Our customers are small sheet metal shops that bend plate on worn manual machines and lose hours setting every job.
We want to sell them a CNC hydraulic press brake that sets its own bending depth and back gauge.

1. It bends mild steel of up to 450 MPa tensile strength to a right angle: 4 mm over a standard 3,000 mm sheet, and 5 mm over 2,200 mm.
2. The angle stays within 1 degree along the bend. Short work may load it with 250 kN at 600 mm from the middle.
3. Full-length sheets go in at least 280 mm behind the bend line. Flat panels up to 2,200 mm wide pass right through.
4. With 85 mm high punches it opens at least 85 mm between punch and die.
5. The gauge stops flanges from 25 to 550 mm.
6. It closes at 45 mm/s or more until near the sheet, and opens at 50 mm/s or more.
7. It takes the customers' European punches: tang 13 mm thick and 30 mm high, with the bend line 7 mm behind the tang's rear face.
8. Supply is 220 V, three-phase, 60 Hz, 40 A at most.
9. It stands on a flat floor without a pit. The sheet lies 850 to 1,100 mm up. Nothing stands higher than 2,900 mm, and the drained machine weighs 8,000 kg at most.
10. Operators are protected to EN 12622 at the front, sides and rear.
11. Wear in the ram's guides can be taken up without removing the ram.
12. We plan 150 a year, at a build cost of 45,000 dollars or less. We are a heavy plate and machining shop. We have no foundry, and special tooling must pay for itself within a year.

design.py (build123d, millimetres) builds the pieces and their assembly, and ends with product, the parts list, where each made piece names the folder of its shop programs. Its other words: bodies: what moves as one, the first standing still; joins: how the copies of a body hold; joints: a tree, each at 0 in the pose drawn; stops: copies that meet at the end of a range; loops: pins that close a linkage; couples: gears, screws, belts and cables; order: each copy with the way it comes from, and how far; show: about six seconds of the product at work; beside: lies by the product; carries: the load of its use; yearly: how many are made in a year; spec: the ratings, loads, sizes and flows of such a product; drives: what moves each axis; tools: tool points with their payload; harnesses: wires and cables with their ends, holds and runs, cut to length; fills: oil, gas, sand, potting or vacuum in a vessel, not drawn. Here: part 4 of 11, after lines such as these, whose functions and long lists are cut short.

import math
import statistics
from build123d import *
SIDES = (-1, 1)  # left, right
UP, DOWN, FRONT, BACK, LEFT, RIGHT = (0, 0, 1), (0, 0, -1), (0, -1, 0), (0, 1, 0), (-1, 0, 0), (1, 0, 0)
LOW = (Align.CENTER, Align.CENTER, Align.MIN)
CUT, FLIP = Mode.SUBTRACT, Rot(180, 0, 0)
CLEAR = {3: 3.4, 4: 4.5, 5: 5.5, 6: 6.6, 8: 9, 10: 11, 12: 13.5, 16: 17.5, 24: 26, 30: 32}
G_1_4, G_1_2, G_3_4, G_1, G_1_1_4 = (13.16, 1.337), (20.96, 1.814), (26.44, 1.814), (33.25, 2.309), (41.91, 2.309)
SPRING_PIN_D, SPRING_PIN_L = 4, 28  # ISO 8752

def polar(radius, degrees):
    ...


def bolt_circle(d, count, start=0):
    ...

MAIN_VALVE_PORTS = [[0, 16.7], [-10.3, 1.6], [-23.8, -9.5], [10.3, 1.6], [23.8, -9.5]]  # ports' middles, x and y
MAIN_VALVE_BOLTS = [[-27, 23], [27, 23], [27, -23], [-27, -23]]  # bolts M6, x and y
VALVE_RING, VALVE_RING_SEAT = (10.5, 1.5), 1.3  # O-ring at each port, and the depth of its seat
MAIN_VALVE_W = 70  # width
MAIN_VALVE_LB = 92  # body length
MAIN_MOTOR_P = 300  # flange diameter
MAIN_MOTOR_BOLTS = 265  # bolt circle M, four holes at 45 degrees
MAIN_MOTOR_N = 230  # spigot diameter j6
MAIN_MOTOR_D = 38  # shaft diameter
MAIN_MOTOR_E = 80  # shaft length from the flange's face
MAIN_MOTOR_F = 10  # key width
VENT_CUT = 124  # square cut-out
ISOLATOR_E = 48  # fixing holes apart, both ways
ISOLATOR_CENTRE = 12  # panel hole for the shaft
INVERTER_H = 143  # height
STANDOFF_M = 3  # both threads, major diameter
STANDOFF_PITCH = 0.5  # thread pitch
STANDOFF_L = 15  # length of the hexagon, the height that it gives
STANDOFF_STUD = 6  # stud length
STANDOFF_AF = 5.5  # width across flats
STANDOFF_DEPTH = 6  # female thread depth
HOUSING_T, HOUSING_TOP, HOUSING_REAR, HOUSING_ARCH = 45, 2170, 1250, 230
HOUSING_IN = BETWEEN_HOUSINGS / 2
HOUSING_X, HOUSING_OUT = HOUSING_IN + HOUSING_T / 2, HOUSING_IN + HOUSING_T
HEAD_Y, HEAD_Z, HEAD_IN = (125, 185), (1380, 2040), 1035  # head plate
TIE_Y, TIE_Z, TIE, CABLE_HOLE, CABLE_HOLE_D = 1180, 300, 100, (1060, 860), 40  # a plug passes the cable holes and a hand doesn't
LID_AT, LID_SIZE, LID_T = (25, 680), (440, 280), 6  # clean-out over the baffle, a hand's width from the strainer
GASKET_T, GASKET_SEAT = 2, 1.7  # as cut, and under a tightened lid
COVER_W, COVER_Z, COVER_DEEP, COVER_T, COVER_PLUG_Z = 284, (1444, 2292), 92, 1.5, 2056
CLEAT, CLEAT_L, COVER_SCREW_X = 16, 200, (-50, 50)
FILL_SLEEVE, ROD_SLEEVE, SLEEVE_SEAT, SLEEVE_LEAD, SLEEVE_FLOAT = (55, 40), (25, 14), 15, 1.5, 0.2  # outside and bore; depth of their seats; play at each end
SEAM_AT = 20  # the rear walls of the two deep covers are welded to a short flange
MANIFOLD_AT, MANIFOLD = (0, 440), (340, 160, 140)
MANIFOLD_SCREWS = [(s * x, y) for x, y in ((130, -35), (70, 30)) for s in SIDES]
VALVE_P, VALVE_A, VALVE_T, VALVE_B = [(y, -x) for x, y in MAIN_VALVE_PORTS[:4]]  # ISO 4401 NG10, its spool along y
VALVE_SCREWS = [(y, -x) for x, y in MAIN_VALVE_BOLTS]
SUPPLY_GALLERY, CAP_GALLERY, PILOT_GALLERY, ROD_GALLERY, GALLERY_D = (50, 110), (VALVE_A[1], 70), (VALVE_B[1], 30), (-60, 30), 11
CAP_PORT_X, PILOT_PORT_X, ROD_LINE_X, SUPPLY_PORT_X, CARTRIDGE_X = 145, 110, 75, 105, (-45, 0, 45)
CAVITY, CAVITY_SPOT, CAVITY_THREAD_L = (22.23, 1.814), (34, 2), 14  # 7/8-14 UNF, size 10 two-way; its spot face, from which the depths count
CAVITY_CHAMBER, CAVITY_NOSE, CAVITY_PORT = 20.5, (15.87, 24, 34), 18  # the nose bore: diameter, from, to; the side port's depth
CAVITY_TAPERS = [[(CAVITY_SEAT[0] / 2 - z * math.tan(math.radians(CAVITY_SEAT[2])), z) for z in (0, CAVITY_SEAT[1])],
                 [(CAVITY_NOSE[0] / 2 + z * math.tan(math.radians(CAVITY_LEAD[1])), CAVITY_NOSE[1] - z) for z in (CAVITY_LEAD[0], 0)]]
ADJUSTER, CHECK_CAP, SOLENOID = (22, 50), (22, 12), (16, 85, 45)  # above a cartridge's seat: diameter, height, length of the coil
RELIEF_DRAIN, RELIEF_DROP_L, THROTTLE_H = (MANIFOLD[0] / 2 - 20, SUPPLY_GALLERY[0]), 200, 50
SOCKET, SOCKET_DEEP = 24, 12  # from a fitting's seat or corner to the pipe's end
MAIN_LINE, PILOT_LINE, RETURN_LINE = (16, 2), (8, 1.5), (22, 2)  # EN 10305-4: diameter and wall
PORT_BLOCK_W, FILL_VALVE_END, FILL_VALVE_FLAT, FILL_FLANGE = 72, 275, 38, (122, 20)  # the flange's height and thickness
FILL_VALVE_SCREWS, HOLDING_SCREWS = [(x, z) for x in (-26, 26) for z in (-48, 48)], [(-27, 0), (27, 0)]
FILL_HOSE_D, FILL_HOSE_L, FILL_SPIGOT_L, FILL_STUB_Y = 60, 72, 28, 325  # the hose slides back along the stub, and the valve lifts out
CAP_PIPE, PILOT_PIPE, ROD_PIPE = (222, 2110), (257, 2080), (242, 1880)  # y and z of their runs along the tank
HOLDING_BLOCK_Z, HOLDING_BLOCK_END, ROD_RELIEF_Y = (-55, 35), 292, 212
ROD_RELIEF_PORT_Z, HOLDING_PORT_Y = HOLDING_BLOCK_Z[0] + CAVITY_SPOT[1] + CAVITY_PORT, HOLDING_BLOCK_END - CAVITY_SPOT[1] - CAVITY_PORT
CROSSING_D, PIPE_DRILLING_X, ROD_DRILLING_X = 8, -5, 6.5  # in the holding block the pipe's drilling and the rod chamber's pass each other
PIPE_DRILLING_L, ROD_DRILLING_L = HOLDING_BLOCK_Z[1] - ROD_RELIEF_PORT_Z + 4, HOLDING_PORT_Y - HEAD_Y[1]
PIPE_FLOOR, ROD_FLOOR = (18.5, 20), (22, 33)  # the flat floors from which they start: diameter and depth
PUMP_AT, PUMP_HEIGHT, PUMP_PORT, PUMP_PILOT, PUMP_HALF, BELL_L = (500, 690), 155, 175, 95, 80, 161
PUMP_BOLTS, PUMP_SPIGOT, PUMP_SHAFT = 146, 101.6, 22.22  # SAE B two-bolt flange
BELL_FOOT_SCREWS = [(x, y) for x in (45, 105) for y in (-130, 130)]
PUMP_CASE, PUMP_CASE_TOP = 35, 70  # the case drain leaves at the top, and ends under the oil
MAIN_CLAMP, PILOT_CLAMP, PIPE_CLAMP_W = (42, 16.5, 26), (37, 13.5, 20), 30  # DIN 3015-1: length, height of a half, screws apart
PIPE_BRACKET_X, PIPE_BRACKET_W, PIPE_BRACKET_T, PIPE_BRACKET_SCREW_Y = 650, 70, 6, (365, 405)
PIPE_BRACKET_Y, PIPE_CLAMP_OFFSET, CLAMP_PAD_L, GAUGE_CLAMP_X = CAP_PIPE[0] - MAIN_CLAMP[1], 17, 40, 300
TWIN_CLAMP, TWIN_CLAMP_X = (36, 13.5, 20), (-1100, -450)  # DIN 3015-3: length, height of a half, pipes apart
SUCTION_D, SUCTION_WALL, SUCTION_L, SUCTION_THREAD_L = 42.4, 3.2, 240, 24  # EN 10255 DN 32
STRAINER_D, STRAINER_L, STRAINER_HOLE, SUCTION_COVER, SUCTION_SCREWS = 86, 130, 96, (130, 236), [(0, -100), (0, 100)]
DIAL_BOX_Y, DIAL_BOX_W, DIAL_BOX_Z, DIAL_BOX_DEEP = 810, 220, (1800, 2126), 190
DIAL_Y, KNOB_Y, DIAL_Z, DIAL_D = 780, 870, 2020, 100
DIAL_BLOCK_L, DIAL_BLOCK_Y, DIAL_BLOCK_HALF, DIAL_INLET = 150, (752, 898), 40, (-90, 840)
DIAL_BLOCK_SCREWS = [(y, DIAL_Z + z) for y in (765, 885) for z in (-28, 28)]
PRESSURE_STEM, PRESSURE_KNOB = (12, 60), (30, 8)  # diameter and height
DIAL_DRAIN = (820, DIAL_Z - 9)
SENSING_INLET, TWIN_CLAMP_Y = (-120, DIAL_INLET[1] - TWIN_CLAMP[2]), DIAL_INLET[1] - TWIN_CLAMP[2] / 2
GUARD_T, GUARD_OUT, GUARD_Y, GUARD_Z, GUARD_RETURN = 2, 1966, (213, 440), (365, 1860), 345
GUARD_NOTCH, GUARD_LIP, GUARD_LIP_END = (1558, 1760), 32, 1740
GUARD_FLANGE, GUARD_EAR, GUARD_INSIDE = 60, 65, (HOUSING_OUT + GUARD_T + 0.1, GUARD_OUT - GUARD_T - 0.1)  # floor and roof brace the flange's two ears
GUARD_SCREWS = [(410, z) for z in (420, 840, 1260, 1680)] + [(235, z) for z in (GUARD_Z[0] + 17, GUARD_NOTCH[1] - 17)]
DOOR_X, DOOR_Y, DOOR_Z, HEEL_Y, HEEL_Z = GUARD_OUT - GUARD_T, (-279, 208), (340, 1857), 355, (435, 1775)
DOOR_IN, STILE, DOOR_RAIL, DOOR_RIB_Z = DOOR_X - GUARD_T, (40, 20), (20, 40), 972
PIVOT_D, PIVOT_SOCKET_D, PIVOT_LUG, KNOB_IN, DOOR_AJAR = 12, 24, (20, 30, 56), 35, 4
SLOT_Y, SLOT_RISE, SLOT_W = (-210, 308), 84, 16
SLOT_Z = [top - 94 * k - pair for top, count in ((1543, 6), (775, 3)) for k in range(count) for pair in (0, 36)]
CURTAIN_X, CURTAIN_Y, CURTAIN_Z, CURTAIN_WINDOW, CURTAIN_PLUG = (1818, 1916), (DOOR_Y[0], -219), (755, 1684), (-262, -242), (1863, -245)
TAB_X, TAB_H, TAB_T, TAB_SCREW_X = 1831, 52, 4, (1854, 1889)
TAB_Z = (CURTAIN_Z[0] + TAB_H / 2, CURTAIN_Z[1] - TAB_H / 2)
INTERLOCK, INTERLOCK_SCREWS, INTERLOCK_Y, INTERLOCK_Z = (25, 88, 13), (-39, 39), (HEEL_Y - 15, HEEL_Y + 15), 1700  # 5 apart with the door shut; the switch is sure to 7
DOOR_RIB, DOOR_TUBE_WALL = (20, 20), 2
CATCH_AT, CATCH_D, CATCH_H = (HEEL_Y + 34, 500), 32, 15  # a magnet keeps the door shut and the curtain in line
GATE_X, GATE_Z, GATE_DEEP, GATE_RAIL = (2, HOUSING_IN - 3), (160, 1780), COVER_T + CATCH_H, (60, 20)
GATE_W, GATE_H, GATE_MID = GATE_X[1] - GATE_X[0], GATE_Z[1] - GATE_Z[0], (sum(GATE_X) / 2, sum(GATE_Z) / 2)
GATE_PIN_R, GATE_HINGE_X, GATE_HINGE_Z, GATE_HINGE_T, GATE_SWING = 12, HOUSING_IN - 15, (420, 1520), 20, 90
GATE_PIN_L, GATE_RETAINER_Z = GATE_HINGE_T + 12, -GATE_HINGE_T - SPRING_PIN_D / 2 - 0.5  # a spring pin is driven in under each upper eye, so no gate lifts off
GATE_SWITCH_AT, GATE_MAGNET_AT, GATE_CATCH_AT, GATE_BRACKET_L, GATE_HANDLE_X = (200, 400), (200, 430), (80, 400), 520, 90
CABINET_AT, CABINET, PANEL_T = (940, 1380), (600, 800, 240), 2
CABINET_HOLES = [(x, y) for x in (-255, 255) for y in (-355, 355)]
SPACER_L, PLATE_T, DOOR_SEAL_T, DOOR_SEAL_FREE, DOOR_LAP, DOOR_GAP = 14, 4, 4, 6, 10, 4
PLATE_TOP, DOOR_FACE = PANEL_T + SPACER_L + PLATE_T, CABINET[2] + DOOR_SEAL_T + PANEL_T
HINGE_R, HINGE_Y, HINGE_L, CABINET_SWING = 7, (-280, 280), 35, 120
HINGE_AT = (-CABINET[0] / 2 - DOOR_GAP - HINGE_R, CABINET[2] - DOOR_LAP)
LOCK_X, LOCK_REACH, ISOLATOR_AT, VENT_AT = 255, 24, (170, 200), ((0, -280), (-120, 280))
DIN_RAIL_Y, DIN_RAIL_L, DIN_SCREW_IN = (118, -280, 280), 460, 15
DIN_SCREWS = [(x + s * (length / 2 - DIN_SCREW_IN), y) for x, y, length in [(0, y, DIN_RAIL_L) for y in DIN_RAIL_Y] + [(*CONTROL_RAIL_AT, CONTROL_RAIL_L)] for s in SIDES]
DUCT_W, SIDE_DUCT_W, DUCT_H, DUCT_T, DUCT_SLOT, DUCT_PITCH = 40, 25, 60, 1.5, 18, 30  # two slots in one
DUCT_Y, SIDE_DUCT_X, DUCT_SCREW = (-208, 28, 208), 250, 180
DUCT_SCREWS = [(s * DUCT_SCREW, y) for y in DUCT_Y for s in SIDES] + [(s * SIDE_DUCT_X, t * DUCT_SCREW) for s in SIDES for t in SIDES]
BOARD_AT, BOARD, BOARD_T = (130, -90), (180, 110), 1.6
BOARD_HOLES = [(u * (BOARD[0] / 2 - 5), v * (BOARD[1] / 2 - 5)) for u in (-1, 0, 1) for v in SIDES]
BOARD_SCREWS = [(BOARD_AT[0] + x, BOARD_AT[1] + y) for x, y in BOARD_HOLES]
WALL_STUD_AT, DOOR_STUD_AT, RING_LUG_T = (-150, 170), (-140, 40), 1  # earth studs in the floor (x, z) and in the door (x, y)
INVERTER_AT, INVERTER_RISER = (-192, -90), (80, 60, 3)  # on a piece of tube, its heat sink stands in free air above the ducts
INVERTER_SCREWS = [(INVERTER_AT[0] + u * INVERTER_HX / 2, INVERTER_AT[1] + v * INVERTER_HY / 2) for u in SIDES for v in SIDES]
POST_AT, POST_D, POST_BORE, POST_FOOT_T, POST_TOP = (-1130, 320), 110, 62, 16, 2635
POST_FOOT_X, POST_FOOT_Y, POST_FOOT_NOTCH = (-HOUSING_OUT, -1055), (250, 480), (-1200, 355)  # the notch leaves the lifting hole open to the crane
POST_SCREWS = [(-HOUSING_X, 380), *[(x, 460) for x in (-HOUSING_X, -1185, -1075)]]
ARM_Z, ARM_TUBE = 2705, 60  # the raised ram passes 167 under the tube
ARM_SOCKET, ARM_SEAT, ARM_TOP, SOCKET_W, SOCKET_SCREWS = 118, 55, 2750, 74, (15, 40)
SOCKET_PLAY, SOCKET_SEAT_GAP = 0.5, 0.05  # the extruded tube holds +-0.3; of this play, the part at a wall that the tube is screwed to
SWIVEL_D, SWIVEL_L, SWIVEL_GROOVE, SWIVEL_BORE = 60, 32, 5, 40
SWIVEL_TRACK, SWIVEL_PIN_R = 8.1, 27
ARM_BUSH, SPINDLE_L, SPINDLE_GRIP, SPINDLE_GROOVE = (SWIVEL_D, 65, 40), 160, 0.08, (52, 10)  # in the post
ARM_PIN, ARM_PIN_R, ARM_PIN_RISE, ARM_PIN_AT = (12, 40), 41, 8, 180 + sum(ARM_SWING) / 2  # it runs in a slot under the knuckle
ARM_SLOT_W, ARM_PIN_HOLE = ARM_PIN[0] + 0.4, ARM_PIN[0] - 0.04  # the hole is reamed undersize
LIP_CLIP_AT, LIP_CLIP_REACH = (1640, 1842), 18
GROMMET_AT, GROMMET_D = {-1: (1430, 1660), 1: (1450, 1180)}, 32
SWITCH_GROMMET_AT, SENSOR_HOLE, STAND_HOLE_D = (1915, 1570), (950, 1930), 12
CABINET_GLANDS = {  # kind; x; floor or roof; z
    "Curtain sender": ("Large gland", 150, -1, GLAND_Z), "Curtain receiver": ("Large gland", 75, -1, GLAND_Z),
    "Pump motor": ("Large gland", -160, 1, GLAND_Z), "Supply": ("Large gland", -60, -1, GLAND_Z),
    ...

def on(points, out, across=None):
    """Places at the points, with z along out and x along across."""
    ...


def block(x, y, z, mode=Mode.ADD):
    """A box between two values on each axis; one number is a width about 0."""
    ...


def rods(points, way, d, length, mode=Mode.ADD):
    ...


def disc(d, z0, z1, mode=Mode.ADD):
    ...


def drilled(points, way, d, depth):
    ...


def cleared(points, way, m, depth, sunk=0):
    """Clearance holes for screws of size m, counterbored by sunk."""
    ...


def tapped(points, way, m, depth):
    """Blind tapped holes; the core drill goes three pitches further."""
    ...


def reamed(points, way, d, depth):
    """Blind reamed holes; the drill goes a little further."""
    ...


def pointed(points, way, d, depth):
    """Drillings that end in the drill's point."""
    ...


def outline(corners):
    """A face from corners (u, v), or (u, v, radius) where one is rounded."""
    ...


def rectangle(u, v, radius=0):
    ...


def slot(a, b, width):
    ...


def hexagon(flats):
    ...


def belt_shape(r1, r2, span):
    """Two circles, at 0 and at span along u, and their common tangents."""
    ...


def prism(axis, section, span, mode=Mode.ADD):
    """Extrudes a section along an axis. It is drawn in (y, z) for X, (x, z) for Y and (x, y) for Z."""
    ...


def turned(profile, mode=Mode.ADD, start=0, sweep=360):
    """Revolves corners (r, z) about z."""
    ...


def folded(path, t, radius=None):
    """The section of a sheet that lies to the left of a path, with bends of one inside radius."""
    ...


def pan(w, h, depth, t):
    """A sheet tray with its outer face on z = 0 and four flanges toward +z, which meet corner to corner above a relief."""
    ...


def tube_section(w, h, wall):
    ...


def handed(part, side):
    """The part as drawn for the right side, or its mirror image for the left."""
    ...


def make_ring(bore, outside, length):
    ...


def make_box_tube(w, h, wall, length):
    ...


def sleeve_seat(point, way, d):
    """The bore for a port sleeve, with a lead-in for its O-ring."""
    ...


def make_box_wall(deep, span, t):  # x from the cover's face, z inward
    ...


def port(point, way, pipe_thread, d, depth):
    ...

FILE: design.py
def cavity(point, way, d, depth):
    """For a cartridge: spot face, tapered O-ring seat, thread, chamber, lead-in and nose bore, which opens into a drilling of d."""
    (spot, sunk), (seat, lead), (nose, _, floor) = CAVITY_SPOT, CAVITY_TAPERS, CAVITY_NOSE
    major, chamber = CAVITY[0] / 2, CAVITY_CHAMBER / 2
    with BuildPart(mode=Mode.PRIVATE) as form:
        turned([(0, -sunk), (spot / 2, -sunk), (spot / 2, 0), *seat, (major, sum(seat[1]) - major), (major, CAVITY_THREAD_L), (chamber, CAVITY_THREAD_L),
                (chamber, lead[0][1]), *lead, (nose / 2, floor), (0, floor)])
    add(on([point], way)[0] * Pos(0, 0, sunk) * form.part, mode=CUT)
    pointed([point], way, d, depth)


def make_manifold():
    (length, width, top), d = MANIFOLD, GALLERY_D
    with BuildPart() as manifold:
        Box(*MANIFOLD, align=LOW)
        for (x, y), (_, z) in zip((VALVE_P, VALVE_T, VALVE_A, VALVE_B), (SUPPLY_GALLERY, SUPPLY_GALLERY, CAP_GALLERY, PILOT_GALLERY)):
            pointed([(x, y, top)], DOWN, d - 1, top - z + 1)
        for s, (x, y), line in ((1, VALVE_P, G_1_2), (-1, VALVE_T, G_3_4)):  # pressure on the right, return on the left
            port((x, width / 2, SUPPLY_GALLERY[1]), FRONT, G_1_4, d, width / 2 - y + 4)
            port((s * length / 2, *SUPPLY_GALLERY), (-s, 0, 0), G_1_4, d + 0.8, length / 2 - s * x + 2)
            port((s * SUPPLY_PORT_X, SUPPLY_GALLERY[0], top), DOWN, line, 14, top - SUPPLY_GALLERY[1] + 2)
        for (y, z), x, line, bore in ((CAP_GALLERY, CAP_PORT_X, G_1_2, 12), (PILOT_GALLERY, PILOT_PORT_X, G_1_4, 7), (ROD_GALLERY, ROD_LINE_X, G_1_2, 12)):
            drilled([(length / 2, y, z)], LEFT, d, length)
            for s in SIDES:
                drilled([(s * length / 2, y, z)], (-s, 0, 0), G_1_4[0], 16)
                port((s * x, y, top), DOWN, line, bore, top - z + 2)
        for x in CARTRIDGE_X:
            cavity((x, -width / 2, ROD_GALLERY[1]), BACK, 10, width / 2 + PILOT_GALLERY[0] + 2)
        cavity((length / 2, *SUPPLY_GALLERY), LEFT, 10, 40)
        pointed([(*RELIEF_DRAIN, 0)], UP, 9, SUPPLY_GALLERY[1])
        drilled([(*RELIEF_DRAIN, 0)], UP, 21, 2)
        tapped([(x, y, top) for x, y in VALVE_SCREWS], DOWN, 6, 12)
        cleared([(x, y, top) for x, y in MANIFOLD_SCREWS], DOWN, 10, top, 11)
    return manifold.part


def make_cartridge(d, height, coil=0):  # size 10, sold with its seals; an adjuster, or a solenoid and the poppet's position switch, above the hexagon
    with BuildPart() as cartridge:
        for size, z0, z1 in ((15.85, -33, -25), (14, -25, -13), (CAVITY[0], -13, 0), (d, 0, height)):
            disc(size, z0, z1)
        prism("Z", hexagon(25.4), (0, 10))
        if coil:
            disc(36, 15, 15 + coil)
            disc(26, 18 + coil, height)
    return cartridge.part


def make_holding_block():
    """About the rod port's axis. The rod chamber lies on the poppet's side port, which it blocks, and on the relief's nose; the pipe on the other port of each."""
    front, (bottom, top) = HEAD_Y[1], HOLDING_BLOCK_Z
    with BuildPart() as holding:
        block(PORT_BLOCK_W, (front, HOLDING_BLOCK_END), HOLDING_BLOCK_Z)
        sleeve_seat((0, front, 0), BACK, ROD_SLEEVE[0])
        drilled([(0, front, 0)], BACK, *ROD_FLOOR)
        pointed([(ROD_DRILLING_X, front, 0)], BACK, CROSSING_D, ROD_DRILLING_L)
        port((ROD_DRILLING_X, HOLDING_PORT_Y, top), DOWN, G_1_4, 10, top - ROD_RELIEF_PORT_Z - 2)
        cavity((0, HOLDING_BLOCK_END, ROD_RELIEF_PORT_Z), FRONT, 10, HOLDING_BLOCK_END - ROD_RELIEF_Y)
        cavity((0, ROD_RELIEF_Y, bottom), UP, 9, -bottom)
        for d, depth in ((G_1_2[0], 16), PIPE_FLOOR):
            drilled([(0, ROD_PIPE[0], top)], DOWN, d, depth)
        pointed([(PIPE_DRILLING_X, ROD_PIPE[0], top)], DOWN, CROSSING_D, PIPE_DRILLING_L)
        cleared([(x, front, z) for x, z in HOLDING_SCREWS], BACK, 10, HOLDING_BLOCK_END - front)
    return holding.part


def make_throttle():  # ISO 4401 NG10 on both faces
    with BuildPart() as throttle:
        block(MAIN_VALVE_LB, MAIN_VALVE_W, (0, THROTTLE_H))
        prism("X", Pos(0, THROTTLE_H / 2) * hexagon(27), (MAIN_VALVE_LB / 2, MAIN_VALVE_LB / 2 + 12))
        rods([(MAIN_VALVE_LB / 2, 0, THROTTLE_H / 2)], RIGHT, *ADJUSTER)
        drilled([(x, y, 0) for x, y in MAIN_VALVE_PORTS], UP, GALLERY_D - 1, THROTTLE_H)
        drilled([(x, y, 0) for x, y in MAIN_VALVE_PORTS], UP, VALVE_RING[0] + 2 * VALVE_RING[1], VALVE_RING_SEAT)
        cleared([(x, y, 0) for x, y in MAIN_VALVE_BOLTS], UP, 6, THROTTLE_H)
    return throttle.part


def make_pressure_knob():  # z = 0 on the end of the valve's stem
    (d, high), stem = PRESSURE_KNOB, PRESSURE_STEM[0] / 2 - 0.04
    with BuildPart() as knob:
        turned([(0, 0), (stem, 0), (stem, -6), (stem + 3, -6), (stem + 3, 0), (d / 2, 0, 2), (d / 2, high, 3), (0, high)])
    return knob.part


def make_port_plug():
    with BuildPart() as plug:
        disc(G_1_4[0], -12, 0)
        disc(18, 0, 3)
        prism("Z", hexagon(6), (-4, 3), CUT)
    return plug.part


def make_stud_coupling(pipe_thread, pipe, flats, through=False):  # cutting ring, ISO 8434-1
    with BuildPart() as fitting:
        disc(pipe_thread[0], -12, 0)
        disc(pipe + 6, 0, 20)
        for span in ((0, 10), (18, SOCKET + SOCKET_DEEP)):
            prism("Z", hexagon(flats), span)
        disc(pipe + 0.3 if through else pipe - 4, -12, SOCKET, CUT)
        disc(pipe, SOCKET, SOCKET + SOCKET_DEEP, CUT)
    return fitting.part


def make_stud_elbow(pipe_thread, pipe, flats, reach):  # the pipe leaves along +x
    with BuildPart() as fitting:
        disc(pipe_thread[0], -12, 0)
        prism("Z", hexagon(flats), (0, 10))
        disc(pipe + 8, 0, reach + pipe / 2 + 6)
        rods([(0, 0, reach)], RIGHT, pipe + 6, 22)
        prism("X", Pos(0, reach) * hexagon(flats), (20, SOCKET + SOCKET_DEEP))
        disc(pipe - 3, -12, reach + pipe / 2, CUT)
        drilled([(0, 0, reach)], RIGHT, pipe - 4, SOCKET)
        drilled([(SOCKET, 0, reach)], RIGHT, pipe, SOCKET_DEEP)
    return fitting.part


def make_pipe(corners, d, wall, side=1):
    with BuildPart() as pipe:
        with BuildLine() as path:
            points = [Vector(side * x, y, z) for x, y, z in corners]
            start = points[0]
            for a, corner, b in zip(points, points[1:], points[2:]):  # square bends of 2.5 diameters' radius
                into, out = (corner - a).normalized() * 2.5 * d, (b - corner).normalized() * 2.5 * d
                Line(start, corner - into)
                TangentArc(corner - into, corner + out, tangent=into)
                start = corner + out
            Line(start, points[-1])
        with BuildSketch(Plane(points[0], z_dir=points[1] - points[0])):
            Circle(d / 2)
            Circle(d / 2 - wall, mode=CUT)
        sweep(path=path.wire())
    return pipe.part


def make_pipe_clamp(d, length, high, pitch):  # one half, about the pipe's axis y
    with BuildPart() as clamp:
        prism("Z", rectangle(length, PIPE_CLAMP_W, 3), (0, high))
        drilled([(0, -PIPE_CLAMP_W / 2, 0)], BACK, d, PIPE_CLAMP_W)
        cleared([(s * pitch / 2, 0, 0) for s in SIDES], UP, 6, high)
    return clamp.part


def make_twin_clamp():  # one half, for two pipes along y
    length, high, pitch = TWIN_CLAMP
    with BuildPart() as clamp:
        prism("Z", rectangle(length, PIPE_CLAMP_W, 3), (0, high))
        drilled([(s * pitch / 2, -PIPE_CLAMP_W / 2, 0) for s in SIDES], BACK, PILOT_LINE[0], PIPE_CLAMP_W)
        cleared([(0, 0, 0)], UP, 6, high)
    return clamp.part


def make_pipe_bracket():
    (y, z), t = CAP_PIPE, PIPE_BRACKET_T
    with BuildPart() as bracket:
        prism("X", folded([(PIPE_BRACKET_Y, ROD_PIPE[1] - 30), (PIPE_BRACKET_Y, HOUSING_TOP), (PIPE_BRACKET_SCREW_Y[1] + 20, HOUSING_TOP)], t), PIPE_BRACKET_W)
        cleared([(0, v, HOUSING_TOP) for v in PIPE_BRACKET_SCREW_Y], UP, 8, t)
        drilled([(-PIPE_CLAMP_OFFSET, PIPE_BRACKET_Y, z + s * MAIN_CLAMP[2] / 2) for s in SIDES], FRONT, 6, t)
    return bracket.part


def make_clamp_pad(run, clamp):  # between the bracket and a clamp, about the pipe's axis y
    sole, (length, seat, pitch) = PIPE_BRACKET_Y - run[0], clamp
    with BuildPart() as pad:
        block(CLAMP_PAD_L, PIPE_CLAMP_W, (sole, -seat))
        tapped([(s * pitch / 2, 0, -seat) for s in SIDES], DOWN, 6, 43 - 2 * seat)
    return pad.part


def make_suction_pipe():  # G1 1/4 at both ends
    r, bore, thread_r, end = SUCTION_D / 2, SUCTION_D / 2 - SUCTION_WALL, G_1_1_4[0] / 2, SUCTION_THREAD_L
    half = [(bore, 0), (thread_r - 1.5, 0), (thread_r, 1.5), (thread_r, end), (r, end + 1)]
    with BuildPart() as pipe:
        turned(half + [(u, SUCTION_L - z) for u, z in half[::-1]])
    return pipe.part


def make_strainer():  # z = 0 at the pipe's end, z toward the tank's floor
    r, end = STRAINER_D / 2, STRAINER_L - 18
    with BuildPart() as strainer:
        prism("Z", hexagon(60), (-18, -4))
        disc(STRAINER_D, -4, 4)
        prism("Z", [polar(r - 1 - 7 * (k % 2), 7.5 * k) for k in range(48)], (4, end - 6))  # pleated mesh
        disc(STRAINER_D, end - 6, end)
        disc(G_1_1_4[0], -18, 0, CUT)
        disc(SUCTION_D - 2 * SUCTION_WALL, 0, 4, CUT)  # the pipe draws up against this step
        disc(STRAINER_D - 18, 4, end - 6, CUT)
    return strainer.part


def make_suction_cover(hole=SUCTION_D + 5, t=LID_T):
    with BuildPart() as cover:
        prism("Z", rectangle(*SUCTION_COVER, 40), (0, t))
        disc(hole, 0, t, CUT)
        cleared([(x, y, 0) for x, y in SUCTION_SCREWS], UP, 8, t)
    return cover.part


def make_suction_gasket():  # its hole grips the pipe
    return make_suction_cover(SUCTION_D - 0.6, GASKET_T)


def make_fill_valve():  # a pilot-operated check valve between tank and cylinder; x is up, z the distance behind the bend line
    seat, (tall, thick), spigot_end = HEAD_Y[1], FILL_FLANGE, FILL_VALVE_END + FILL_SPIGOT_L
    with BuildPart() as valve:
        prism("Z", rectangle(tall, PORT_BLOCK_W, 8), (seat, seat + thick))
        block(2 * FILL_VALVE_FLAT, PORT_BLOCK_W, (seat, FILL_VALVE_END))
        disc(FILL_HOSE_D, FILL_VALVE_END, spigot_end)
        sleeve_seat((0, 0, seat), UP, FILL_SLEEVE[0])
        disc(FILL_SLEEVE[1], seat, CAP_PIPE[0] + 12, CUT)
        disc(FILL_HOSE_D - 8, FILL_VALVE_END - 6, spigot_end, CUT)
        drilled([(FILL_VALVE_FLAT, 0, CAP_PIPE[0])], LEFT, 12, FILL_VALVE_FLAT)
        for (z, _), line in ((CAP_PIPE, G_1_2), (PILOT_PIPE, G_1_4)):
            drilled([(FILL_VALVE_FLAT, 0, z)], LEFT, line[0], 15)
        cleared([(z, x, seat) for x, z in FILL_VALVE_SCREWS], UP, 12, thick)
    return valve.part


def make_hose_clip(d):
    with BuildPart() as clip:
        disc(d + 1.6, 0, 12)
        block((0, d / 2 + 7), 16, (0, 12))
        disc(d, 0, 12, CUT)
    return clip.part


def make_pump():  # flange on z = 0, y up
    with BuildPart() as pump:
        prism("Z", rectangle(120, 2 * PUMP_CASE_TOP, 45), (-PUMP_PORT + 30, 0))
        prism("Z", rectangle(130, 2 * PUMP_HALF, 20), (-PUMP_PORT - 30, -PUMP_PORT + 30))
        block(46, (0, PUMP_HALF + 25), (-PUMP_PILOT - 40, -PUMP_PILOT + 40))  # pressure and power control
        for angle in (0, 180):
            prism("Z", Rot(0, 0, angle) * belt_shape(62, 15, PUMP_BOLTS / 2), (-16, 0))
        disc(PUMP_SPIGOT - 0.05, 0, 9.5)
        disc(PUMP_SHAFT + 0.1, -60, 9.5, CUT)
        drilled([(s * PUMP_BOLTS / 2, 0, 0) for s in SIDES], DOWN, 14.3, 16)
        port((0, PUMP_HALF, -PUMP_PORT), FRONT, G_1_2, 14, 40)
        port((0, -PUMP_HALF, -PUMP_PORT), BACK, G_1_1_4, 32, 40)
        port((0, PUMP_HALF + 25, -PUMP_PILOT), FRONT, G_1_4, 5, 22)
        port((0, PUMP_CASE_TOP, -PUMP_CASE), FRONT, G_1_2, 12, 30)
    return pump.part


def make_pump_shaft():
    with BuildPart() as shaft:
        disc(PUMP_SHAFT, -59.9, 57)
        block((0, 13.9), 6.35, (22, 54))
    return shaft.part


def make_jaw_coupling():
    middle = (57 + BELL_L - MAIN_MOTOR_E) / 2
    with BuildPart() as coupling:
        disc(66, 12, 2 * middle - 12)
        disc(80, middle - 20, middle + 20)
        for d, key, top, span in ((PUMP_SHAFT, 6.35, 14.1, (0, middle - 12)), (MAIN_MOTOR_D, MAIN_MOTOR_F, 22.3, (middle + 12, BELL_L))):
            disc(d, *span, CUT)
            block((0, top), key, span, CUT)
    return coupling.part


def make_bell_housing():
    rim, flange = MAIN_MOTOR_N / 2, MAIN_MOTOR_P / 2  # IEC 132 B5
    with BuildPart() as bell:
        turned([(0, 0), (90, 0), (90, 22), (rim + 6, BELL_L - 20), (flange, BELL_L - 20), (flange, BELL_L), (0, BELL_L)])
        block(300, (-PUMP_HEIGHT, 15 - PUMP_HEIGHT), (25, 125))
        block(110, (-PUMP_HEIGHT, 0), (65, 85))
        turned([(0, 0), (PUMP_SPIGOT / 2, 0), (PUMP_SPIGOT / 2, 22), (83, 22), (rim, BELL_L - 20), (rim, BELL_L), (0, BELL_L)], CUT)
        drilled([(s * PUMP_BOLTS / 2, 0, 0) for s in SIDES], UP, 12, 22)
        drilled([(x, y, BELL_L) for x, y in bolt_circle(MAIN_MOTOR_BOLTS, 4, 45)], DOWN, 12, 20)
        cleared([(y, -PUMP_HEIGHT, x) for x, y in BELL_FOOT_SCREWS], BACK, 12, 15)
    return bell.part


def make_dial_block():  # x = 0 on the housing
    (y0, y1), face, (x, y), top = DIAL_BLOCK_Y, -DIAL_BLOCK_L, DIAL_INLET, DIAL_Z + DIAL_BLOCK_HALF
    with BuildPart() as dial_block:
        block((face, 0), DIAL_BLOCK_Y, (DIAL_Z - DIAL_BLOCK_HALF, top))
        for inlet in (DIAL_INLET, SENSING_INLET):  # the knob's valve pilots the pump; the gauge reads the cylinders
            port((*inlet, top), DOWN, G_1_4, 4, DIAL_BLOCK_HALF + 1)
        port((x, y1, DIAL_Z), FRONT, G_1_4, 5, y1 - y + 3)
        port((SENSING_INLET[0], y0, DIAL_Z), BACK, G_1_4, 5, SENSING_INLET[1] - y0 + 3)
        port((face, DIAL_Y, DIAL_Z), RIGHT, G_1_4, 4, SENSING_INLET[0] - face + 1)
        cavity((face, KNOB_Y, DIAL_Z), RIGHT, 4, x - face + 1)
        port((face + 20, y1, DIAL_DRAIN[1]), FRONT, G_1_4, 6, y1 - DIAL_DRAIN[0] + 3)
        pointed([(0, *DIAL_DRAIN)], LEFT, 5, DIAL_BLOCK_L - 19)
        drilled([(0, *DIAL_DRAIN)], LEFT, 21, 2)
        cleared([(face, u, v) for u, v in DIAL_BLOCK_SCREWS], RIGHT, 8, DIAL_BLOCK_L, 66)
    return dial_block.part


def make_pressure_gauge():
    r = DIAL_D / 2
    with BuildPart() as gauge:
        turned([(0, -12), (G_1_4[0] / 2, -12), (G_1_4[0] / 2, 0), (11, 0), (11, 10), (r, 10), (r, 44, 2), (r - 7, 44), (r - 7, 40), (r - 5, 40), (r - 5, 38), (0, 38)])
    return gauge.part


def make_gauge_face():
    with BuildPart() as face:
        disc(DIAL_D - 10, 38, 40)
        with Locations((0, 0, 40)), PolarLocations(DIAL_D / 2 - 11, 9, -45, 303.75):
            Box(7, 1.2, 0.6, mode=CUT)
        prism("Z", Rot(0, 0, 225) * outline([(-8, -2), (34, 0), (-8, 2)]), (40, 41))
    return face.part


def make_dial_box():  # x toward the rear, y up
    high, middle = DIAL_BOX_Z[1] - DIAL_BOX_Z[0], sum(DIAL_BOX_Z) / 2
    with BuildPart() as box:
        pan(DIAL_BOX_W, high, DIAL_BOX_DEEP, COVER_T)
        block((DIAL_BOX_W / 2 - COVER_T, DIAL_BOX_W / 2), high, (SEAM_AT, DIAL_BOX_DEEP), CUT)
        for y, d in ((DIAL_Y, DIAL_D + 1), (KNOB_Y, 38)):
            drilled([(y - DIAL_BOX_Y, DIAL_Z - middle, 0)], UP, d, COVER_T)
        for x, y in (DIAL_INLET, SENSING_INLET):
            prism("Y", slot((y - DIAL_BOX_Y, DIAL_BOX_DEEP + x), (y - DIAL_BOX_Y, DIAL_BOX_DEEP), 12), (0, high), CUT)
        cleared([(x, -high / 2, DIAL_BOX_DEEP - CLEAT / 2) for x in COVER_SCREW_X], BACK, 5, high)
    return box.part


def make_dial_box_wall():
    return make_box_wall(DIAL_BOX_DEEP, DIAL_BOX_Z, COVER_T)


# Guards

def make_guard_back(side):
    front, back = GUARD_Y
    with BuildPart() as guard:
        prism("Z", folded([(GUARD_OUT, front), (GUARD_OUT, back), (HOUSING_OUT, back), (HOUSING_OUT, front)], GUARD_T), GUARD_Z)
        prism("X", rectangle((0, back - GUARD_FLANGE), (GUARD_Z[0] + GUARD_EAR, GUARD_NOTCH[1] - GUARD_EAR), 30), (HOUSING_OUT, HOUSING_OUT + GUARD_T), CUT)  # clear of the throat
        block((DOOR_X, GUARD_OUT), (front, GUARD_RETURN), (HEEL_Z[0] - 2, HEEL_Z[1] + 2), CUT)
        drilled([(x, back, z) for x, z in (GROMMET_AT[side], SWITCH_GROMMET_AT)], FRONT, GROMMET_D, GUARD_T)
        block((HOUSING_OUT, GUARD_NOTCH[0]), GUARD_Y, (GUARD_NOTCH[1], GUARD_Z[1]), CUT)
        cleared([(HOUSING_OUT, y, z) for y, z in GUARD_SCREWS], RIGHT, 8, GUARD_T)
        cleared([(GUARD_OUT, INTERLOCK_Y[1], INTERLOCK_Z + z) for z in INTERLOCK_SCREWS], LEFT, 4, GUARD_T)
        cleared([(GUARD_OUT, *CATCH_AT)], LEFT, 5, GUARD_T)
    return handed(guard.part, side)


def clipped(corners, span):
    """Takes the corners off a plate that lies in the guard's bends."""
    for x, y in corners:
        prism("Z", Pos(x, y) * outline(bolt_circle(3 * GUARD_T, 4)), span, CUT)


def make_guard_floor():
    (front, back), z, length = GUARD_Y, GUARD_Z[0], GUARD_INSIDE[1] - GUARD_INSIDE[0]
    with BuildPart() as floor:
        prism("X", folded([(front, z + 40), (front, z), (back - GUARD_T, z)], GUARD_T), length)
        clipped([(s * length / 2, back - GUARD_T) for s in SIDES], GUARD_Z)
    return floor.part


def make_guard_roof():
    (x, z), top, (front, back), t = GUARD_NOTCH, GUARD_Z[1], GUARD_Y, GUARD_T
    with BuildPart() as roof:
        prism("Y", folded([(GUARD_INSIDE[1], top), (x, top), (x, z), (GUARD_INSIDE[0], z)], t), back - front - 2 * t)
        clipped([(u, s * ((back - front) / 2 - t)) for u in GUARD_INSIDE for s in SIDES], GUARD_Z)
    return roof.part


def make_guard_lip():
    (x, z), top, w, inner = GUARD_NOTCH, GUARD_Z[1], GUARD_LIP, GUARD_INSIDE[0]
    with BuildPart() as lip:
        prism("Y", [(GUARD_LIP_END, top), (x, top), (x, z), (inner, z), (inner, z - w), (x + w, z - w), (x + w, top - w), (GUARD_LIP_END, top - w)], GUARD_T)
        cleared([(LIP_CLIP_AT[0], -GUARD_T / 2, LIP_CLIP_AT[1])], BACK, 6, GUARD_T)
    return lip.part


def make_pivot_socket(length):
    with BuildPart() as socket:
        disc(PIVOT_SOCKET_D, 0, length)
        reamed([(0, 0, length)], DOWN, PIVOT_D, 30)
    return socket.part


def make_lower_socket():
    return make_pivot_socket(HEEL_Z[0] - GUARD_Z[0] - GUARD_T)


def make_upper_socket():
    return make_pivot_socket(GUARD_Z[1] - GUARD_T - HEEL_Z[1] - 0.5)


def wavy_slot():
    (front, rear), h = SLOT_Y, SLOT_W / 2
    radius = ((rear - front) ** 2 + SLOT_RISE ** 2) / (4 * SLOT_RISE)
    with BuildSketch(mode=Mode.PRIVATE) as shape:
        with BuildLine():
            for z in (-h, h):
                middle = ((front + rear) / 2, z + SLOT_RISE / 2)
                RadiusArc((front, z + SLOT_RISE), middle, radius)
                RadiusArc(middle, (rear, z), -radius)
            Line((rear, -h), (rear, h))
            Line((front, SLOT_RISE - h), (front, SLOT_RISE + h))
        make_face()
    return shape.sketch


def make_door_skin():
    (front, rear), (low, top) = DOOR_Y, DOOR_Z
    with BuildPart() as skin:
        prism("X", [(front, low), (rear, low), (rear, HEEL_Z[0]), (HEEL_Y, HEEL_Z[0]), (HEEL_Y, HEEL_Z[1]), (rear, HEEL_Z[1]), (rear, top), (front, top)], GUARD_T)
        for z in SLOT_Z:
            prism("X", Pos(0, z) * wavy_slot(), GUARD_T, CUT)
        cleared([(-GUARD_T / 2, INTERLOCK_Y[0], INTERLOCK_Z + z) for z in INTERLOCK_SCREWS], RIGHT, 4, GUARD_T)
    return skin.part


def make_door_stile():
    return make_box_tube(*STILE, DOOR_TUBE_WALL, DOOR_Z[1] - DOOR_Z[0])


def make_door_rail():
    return make_box_tube(*DOOR_RAIL, DOOR_TUBE_WALL, DOOR_Y[1] - DOOR_Y[0] - STILE[1] - 4)


def make_door_rib():
    return make_box_tube(*DOOR_RIB, DOOR_TUBE_WALL, GUARD_RETURN - DOOR_Y[0] - STILE[1])


def make_pivot_lug():
    with BuildPart() as lug:
        Box(*PIVOT_LUG, align=LOW)
        disc(PIVOT_D, 0, PIVOT_LUG[2], CUT)
        cleared([(0, 0, KNOB_IN)], RIGHT, 6, PIVOT_LUG[0])
    return lug.part


def make_pivot_bolt():
    with BuildPart() as bolt:
        disc(PIVOT_D - 0.1, -25, PIVOT_LUG[2])
        chamfer(bolt.edges().filter_by(GeomType.CIRCLE), 1)
        drilled([(-PIVOT_D / 2, 0, KNOB_IN)], RIGHT, 6, PIVOT_D)
    return bolt.part


def make_ball_knob():
    with BuildPart() as knob:
        disc(6, -15, 0)
        disc(12, 0, 8)
        with Locations((0, 0, 16)):
            Sphere(12.5)
    return knob.part


def make_curtain_tab():
    with BuildPart() as tab:
        block((TAB_X, DOOR_IN - STILE[0] + 8), (CURTAIN_Y[0] - TAB_T, CURTAIN_Y[0]), TAB_H)
        cleared([(x, CURTAIN_Y[0], 0) for x in TAB_SCREW_X], FRONT, 8, TAB_T)
    return tab.part


def curtain_window(mode):
    block((CURTAIN_X[0], CURTAIN_X[0] + 3), CURTAIN_WINDOW, (CURTAIN_Z[0] + 10, CURTAIN_Z[1] - 10), mode)


def make_light_curtain(side):
    with BuildPart() as curtain:
        prism("Z", rectangle(CURTAIN_X, CURTAIN_Y, 5), CURTAIN_Z)
        curtain_window(CUT)
        drilled([(x, CURTAIN_Y[0], z) for x in TAB_SCREW_X for z in TAB_Z], BACK, 8, 14)
        rods([(*CURTAIN_PLUG, CURTAIN_Z[0])], DOWN, 14, 8)
    return handed(curtain.part, side)


def make_curtain_window(side):
    with BuildPart() as window:
        curtain_window(Mode.ADD)
    return handed(window.part, side)


def make_interlock():
    with BuildPart() as switch:
        prism("Z", rectangle(*INTERLOCK[:2], 3), (0, INTERLOCK[2]))
        drilled([(0, y, 0) for y in INTERLOCK_SCREWS], UP, 4, 10)
    return switch.part


def make_door_striker():
    face = DOOR_X - CATCH_H
    with BuildPart() as striker:
        prism("Z", folded([(DOOR_IN, HEEL_Y - 35), (DOOR_IN, HEEL_Y - 3), (face, HEEL_Y - 3), (face, CATCH_AT[0] + CATCH_D / 2)], GUARD_T), CATCH_D + 4)
    return striker.part


def make_door_catch():
    with BuildPart() as catch:
        disc(CATCH_D, 0, CATCH_H)
        chamfer(catch.edges().sort_by(Axis.Z)[0], 1)
        disc(5, 0, 12, CUT)
    return catch.part


def make_rear_guard():  # one gate, which is turned over for the other side; y up, z into the machine
    magnet = GATE_MID[0] - GATE_MAGNET_AT[0], GATE_MAGNET_AT[1] - GATE_MID[1]
    with BuildPart() as guard:
        pan(GATE_W, GATE_H, GATE_DEEP, COVER_T)
        with BuildSketch():
            with Locations((0, -300), (0, 300)), GridLocations(380, 45, 3, 8):
                SlotOverall(320, 12)
        extrude(amount=COVER_T, mode=CUT)
        cleared([(magnet[0] + x, s * magnet[1], 0) for x in INTERLOCK_SCREWS for s in SIDES], UP, 4, COVER_T)
    return guard.part


def make_gate_rail():
    return make_box_tube(*GATE_RAIL, DOOR_TUBE_WALL, GATE_W - 10)


def make_gate_hinge():  # about the pin; the open gate lies against its horn
    r, eye, edge = GATE_PIN_R, GATE_PIN_R - 1, HOUSING_IN - GATE_HINGE_X
    with BuildPart() as hinge:
        prism("Z", [(edge, -r), (edge + 40, -r), (edge + 40, r), (edge, 50), (-r, 50), (-r, 20), (-eye, 15), (-eye, -eye, 10.5), (edge - 2, -eye)], GATE_HINGE_T)
        disc(PIVOT_D, -GATE_HINGE_T, GATE_HINGE_T, CUT)
    return hinge.part


def make_gate_pin():
    r, tip = PIVOT_D / 2 - 0.1, -GATE_PIN_L
    with BuildPart() as pin:
        turned([(0, tip), (r - 1.5, tip), (r, tip + 3), (r, 0), (GATE_PIN_R, 0), (GATE_PIN_R, 50), (0, 50)])
        drilled([(-r, 0, GATE_RETAINER_Z)], RIGHT, SPRING_PIN_D, PIVOT_D)
    return pin.part


def make_gate_bracket():  # on the rear tie: stops both gates, and holds their switches and catches
    face, foot = HOUSING_REAR - COVER_T - CATCH_H, TIE_Z + TIE / 2
    with BuildPart() as bracket:
        prism("X", folded([(face - 40, foot), (face, foot), (face, foot + 70)], GUARD_T), GATE_BRACKET_L)
        cleared([(s * GATE_SWITCH_AT[0] + x, face, GATE_SWITCH_AT[1]) for s in SIDES for x in INTERLOCK_SCREWS], FRONT, 4, GUARD_T)
        cleared([(s * GATE_CATCH_AT[0], face, GATE_CATCH_AT[1]) for s in SIDES], FRONT, 5, GUARD_T)
    return bracket.part


# Cabinet

def make_cabinet():  # its corner seams are filled with seam sealer
    with BuildPart() as cabinet:
        pan(*CABINET, PANEL_T)
        cleared([(x, y, 0) for x, y in CABINET_HOLES], UP, 8, PANEL_T)
        for kind, x, way, z in CABINET_GLANDS.values():
            drilled([(x, 0, z)], (0, way, 0), 20.5, CABINET[1])
        drilled([(WALL_STUD_AT[0], 0, WALL_STUD_AT[1])], FRONT, 6, CABINET[1])
    return cabinet.part

def make_plate_spacer():
    return make_ring(CLEAR[8], 20, SPACER_L)


def make_mounting_plate():
    with BuildPart() as plate:
        prism("Z", rectangle(CABINET[0] - 56, CABINET[1] - 56, 5), (-PLATE_T, 0))
        cleared([(x, y, 0) for x, y in CABINET_HOLES], DOWN, 8, PLATE_T)
        drilled([(x, y, 0) for x, y in DIN_SCREWS + DUCT_SCREWS + INVERTER_SCREWS], DOWN, 4, PLATE_T)
        drilled([(x, y, 0) for x, y in BOARD_SCREWS], DOWN, 3, PLATE_T)
    return plate.part


def make_inverter_riser():
    high = INVERTER_RISER[1]
    with BuildPart() as riser:
        prism("Y", tube_section(*INVERTER_RISER), INVERTER_H + 7)
        cleared([(x - INVERTER_AT[0], y - INVERTER_AT[1], -high / 2) for x, y in INVERTER_SCREWS], UP, 4, high)
    return riser.part


def cam_switch_holes(at, centre, pitch):
    drilled([(*at, 0)], DOWN, centre, PANEL_T)
    cleared([(at[0] + u * pitch / 2, at[1] + v * pitch / 2, 0) for u in SIDES for v in SIDES], DOWN, 4, PANEL_T)


def button_holes(points):
    """IEC 60947-5-1: 22.3 with a notch of 3.2, in a panel under z = 0."""
    for x, y in points:
        drilled([(x, y, 0)], DOWN, 22.3, PANEL_T)
        block((x - 1.6, x + 1.6), (y, y + 12.95), (-PANEL_T, 0), CUT)


def make_cabinet_door():  # its outer face is z = 0
    w, h, deep = CABINET[0] + 2 * DOOR_GAP, CABINET[1] + 2 * DOOR_GAP, DOOR_FACE - HINGE_AT[1]
    with BuildPart() as door:
        for axis, a, b in (("Y", w, h), ("X", h, w)):
            prism(axis, folded([(a / 2, -deep), (a / 2, 0), (-a / 2, 0), (-a / 2, -deep)], PANEL_T), b - 4 * PANEL_T)
        cam_switch_holes(ISOLATOR_AT, ISOLATOR_CENTRE, ISOLATOR_E)
        drilled([(LOCK_X, 0, 0)], DOWN, 22.3, PANEL_T)
        drilled([(*DOOR_STUD_AT, 0)], DOWN, 6, PANEL_T)
        for at in VENT_AT:
            prism("Z", Pos(*at) * rectangle(VENT_CUT, VENT_CUT), (-PANEL_T, 0), CUT)
    return door.part


def make_door_seal():  # as thick as it is before the cabinet's edge squeezes it
    w, h, _ = CABINET
    with BuildPart() as seal:
        prism("Z", rectangle(w + 3, h + 3, 4) - rectangle(w - 17, h - 17), (DOOR_SEAL_T - DOOR_SEAL_FREE, DOOR_SEAL_T))
    return seal.part


def make_hinge_block():  # about the pin; the open door lies against its horn
    wall, eye, horn = HINGE_R + DOOR_GAP, HINGE_R - 0.2, Vector(polar(HINGE_R, CABINET_SWING))
    tip = horn + Vector(polar(16, CABINET_SWING + 90))
    with BuildPart() as hinge:
        prism("Y", [(horn.X, horn.Y), (tip.X, tip.Y), (-4, -30), (wall, -30), (wall, -16), (eye, -9, 8), (eye, 0), (0, 0)], (-HINGE_L, 0))
        rods([(0, 0, 0)], FRONT, 2 * eye, HINGE_L)
        drilled([(0, 0, 0)], FRONT, 8, HINGE_L)
    return hinge.part


def make_hinge_barrel():
    return make_ring(8.1, 2 * HINGE_R, HINGE_L)


def make_dowel(d, length):  # ISO 2338, ISO 8734
    with BuildPart() as dowel:
        disc(d, 0, length)
        chamfer(dowel.edges().filter_by(GeomType.CIRCLE), d / 10)
    return dowel.part


def make_lock_body():
    with BuildPart() as body:
        disc(28, 0, 5)
        disc(22, 4 - LOCK_REACH, 0)
        disc(12.1, -LOCK_REACH, 5, CUT)
    return body.part


def make_lock_cam():
    with BuildPart() as cam:
        disc(12, -LOCK_REACH, 5)
        block(8, 8, (5, 11))
        prism("Z", slot((0, 0), (30, 0), 18), (-LOCK_REACH - 4, -LOCK_REACH))
    return cam.part


def make_lock_keeper():
    with BuildPart() as keeper:
        prism("Z", [(0, -20), (0, 20), (-16, 20, 5), (-16, -20, 5)], (0, 3))
    return keeper.part


def make_din_rail(length):  # EN 60715, 35 x 7.5
    with BuildPart() as rail:
        prism("X", folded([(-17.5, 6.5), (-13.5, 6.5), (-13.5, 0), (13.5, 0), (13.5, 6.5), (17.5, 6.5)], 1, 0.8), length)
        cleared([(s * (length / 2 - DIN_SCREW_IN), 0, 0) for s in SIDES], UP, 4, 1)
    return rail.part


def make_din_device(w, h, deep, nose, shoulder, poles):  # z = 0 under its rail
    with BuildPart() as device:
        block(w, h, (2, shoulder + 2))
        block(w, nose, (2, deep + 2))
        block(w, 32, (2, 7.5), CUT)
        block(w, 35.2, (6.3, 7.5), CUT)
        with Locations((0, 0, shoulder + 2)), GridLocations(w / poles, (h + nose) / 2, poles, 2):
            Hole(min(3.5, 0.3 * w / poles), 6)  # over the terminal screws
    return device.part


def make_duct(length, width, junctions=()):
    with BuildPart() as duct:
        block(length, width, (0, DUCT_H))
        block(length, width + 1, (DUCT_H - 3, DUCT_H))  # the lid hooks under this bead
        block(length, width - 2 * DUCT_T, (DUCT_T, DUCT_H), CUT)
        with Locations((0, 0, 5)), GridLocations(DUCT_PITCH, 1, 15, 1):
            Box(DUCT_SLOT, width + 1, DUCT_H, align=LOW, mode=CUT)
        for x in junctions:
            block((x - DUCT_W / 2, x + DUCT_W / 2), width + 1, (DUCT_T, DUCT_H), CUT)
        cleared([(s * DUCT_SCREW, 0, 0) for s in SIDES], UP, 4, DUCT_T)
    return duct.part


def make_duct_lid(length, width):
    w = width / 2
    half = [(w + 1.6, DUCT_T), (w + 1.6, -6), (w + 0.8, -6), (w + 0.05, -3.6), (w + 0.05, -3.05), (w + 0.55, -3.05), (w + 0.55, 0)]
    with BuildPart() as lid:
        prism("X", [(y, DUCT_H + z) for y, z in half + [(-y, z) for y, z in half[::-1]]], length)
    return lid.part


def make_relay_board():
    with BuildPart() as board:
        prism("Z", rectangle(*BOARD), (0, BOARD_T))
        drilled([(x, y, 0) for x, y in BOARD_HOLES], UP, 3.2, BOARD_T)
    return board.part


def make_standoff():
    up, down = (Align.CENTER, Align.CENTER, Align.MIN), (Align.CENTER, Align.CENTER, Align.MAX)
    with BuildPart() as standoff:
        Cylinder(0.59 * STANDOFF_AF, STANDOFF_L, align=up)
        chamfer(standoff.edges().filter_by(GeomType.CIRCLE), 0.08 * STANDOFF_AF)  # turned ends, which cut the hexagon's corners
        with BuildSketch():
            RegularPolygon(STANDOFF_AF / 2, 6, major_radius=False, rotation=30)
        extrude(amount=STANDOFF_L, mode=Mode.INTERSECT)
        with Locations((0, 0, STANDOFF_L)):
            Cylinder(STANDOFF_M / 2, STANDOFF_DEPTH, align=down, mode=Mode.SUBTRACT)  # female thread, at its major diameter
        Cylinder(STANDOFF_M / 2 - 0.65 * STANDOFF_PITCH, 1.5 * STANDOFF_PITCH, align=down)  # undercut
        with Locations((0, 0, -1.5 * STANDOFF_PITCH)):
            Cylinder(STANDOFF_M / 2, STANDOFF_STUD - 1.5 * STANDOFF_PITCH, align=down)  # stud
        chamfer(standoff.edges().group_by(Axis.Z)[0], 0.6 * STANDOFF_PITCH)
    return standoff.part


def make_earth_stud():
    with BuildPart() as stud:
        disc(6, 0, 16)
        chamfer(stud.edges().sort_by(Axis.Z)[-1], 0.6)
    return stud.part


# Pendant arm

def swivel_pins(swing):
    """Where the two pins stand that stop a swivel's set screw."""
    beside = math.degrees(math.asin((8 + SPRING_PIN_D) / 2 / SWIVEL_PIN_R))
    return [polar(SWIVEL_PIN_R, 90 + end + s * beside) for end, s in zip(swing, SIDES)]


def swivel_spigot(z, swing):
    """A solid spigot standing on z. The set screws of the part that turns on it run in its groove."""
    r, low, high, top = SWIVEL_D / 2 - 0.05, z + (SWIVEL_L - SWIVEL_TRACK) / 2, z + (SWIVEL_L + SWIVEL_TRACK) / 2, z + SWIVEL_L
    root = SWIVEL_D / 2 - SWIVEL_GROOVE
    turned([(0, z), (r, z), (r, low), (root, low), (root, high), (r, high), (r, top - 1.5), (r - 0.5, top), (0, top)])
    pointed([(x, y, top) for x, y in swivel_pins(swing)], DOWN, SPRING_PIN_D, SPRING_PIN_L)


def swivel_socket(z, outside):
    disc(SWIVEL_D, z, z + SWIVEL_L + 1, CUT)
    drilled([(0, -outside / 2, z + SWIVEL_L / 2)], BACK, 8, outside)


def tube_socket(axis, mouth, way):
    """A pocket for the square tube from mouth along the axis, with two screw holes at the back. Its play lies at the front, and above a level tube."""
    floor, wide, seat = mouth + way * ARM_SEAT, ARM_TUBE + SOCKET_PLAY, ARM_TUBE / 2 + SOCKET_SEAT_GAP
    y, z = (seat - wide, seat), (-seat, wide - seat)
    prism(axis, rectangle(y, z, 7) if axis == "X" else rectangle(wide, y, 7), (mouth, floor), CUT)
    cleared([(u, 0, 0) if axis == "X" else (0, 0, u) for u in [floor - way * s for s in SOCKET_SCREWS]], BACK, 5, SOCKET_W)


def make_post_foot():
    (left, right), (front, rear), (u, v) = POST_FOOT_X, POST_FOOT_Y, POST_FOOT_NOTCH
    with BuildPart() as foot:
        prism("Z", [(*corner, 12) for corner in ((u, front), (right, front), (right, rear), (left, rear), (left, v), (u, v))], (0, POST_FOOT_T))
        cleared([(x, y, 0) for x, y in POST_SCREWS], UP, 12, POST_FOOT_T)
        drilled([(*POST_AT, 0)], UP, SWIVEL_BORE, POST_FOOT_T)
    return foot.part


def make_arm_post():
    foot = HOUSING_TOP + POST_FOOT_T - POST_TOP
    with BuildPart() as post:
        disc(POST_D, foot, 0)
        disc(POST_BORE, foot, 0, CUT)
        disc(ARM_BUSH[1], -SPINDLE_L, 0, CUT)
        reamed([(*polar(ARM_PIN_R, ARM_PIN_AT), 0)], DOWN, ARM_PIN_HOLE, ARM_PIN[1] - ARM_PIN_RISE)
        drilled([(0, 0, -SPINDLE_L / 2)], BACK, 8, POST_D)
    return post.part


def make_arm_spindle():  # pressed into the knuckle; a screw in the post runs in its groove
    r, seat, root, half, bore = SWIVEL_D / 2 - 0.03, (SWIVEL_D + SPINDLE_GRIP) / 2, SPINDLE_GROOVE[0] / 2, SPINDLE_GROOVE[1] / 2, SWIVEL_BORE / 2
    with BuildPart() as spindle:
        turned([(bore, -SPINDLE_L), (r - 1, -SPINDLE_L), (r, 3 - SPINDLE_L), *[(u, v - SPINDLE_L / 2) for u, v in ((r, -half), (root, -half), (root, half), (r, half))],
                (r, 0), (seat, 1), (seat, SWIVEL_L - 2), (seat - 0.6, SWIVEL_L), (bore, SWIVEL_L)])
    return spindle.part
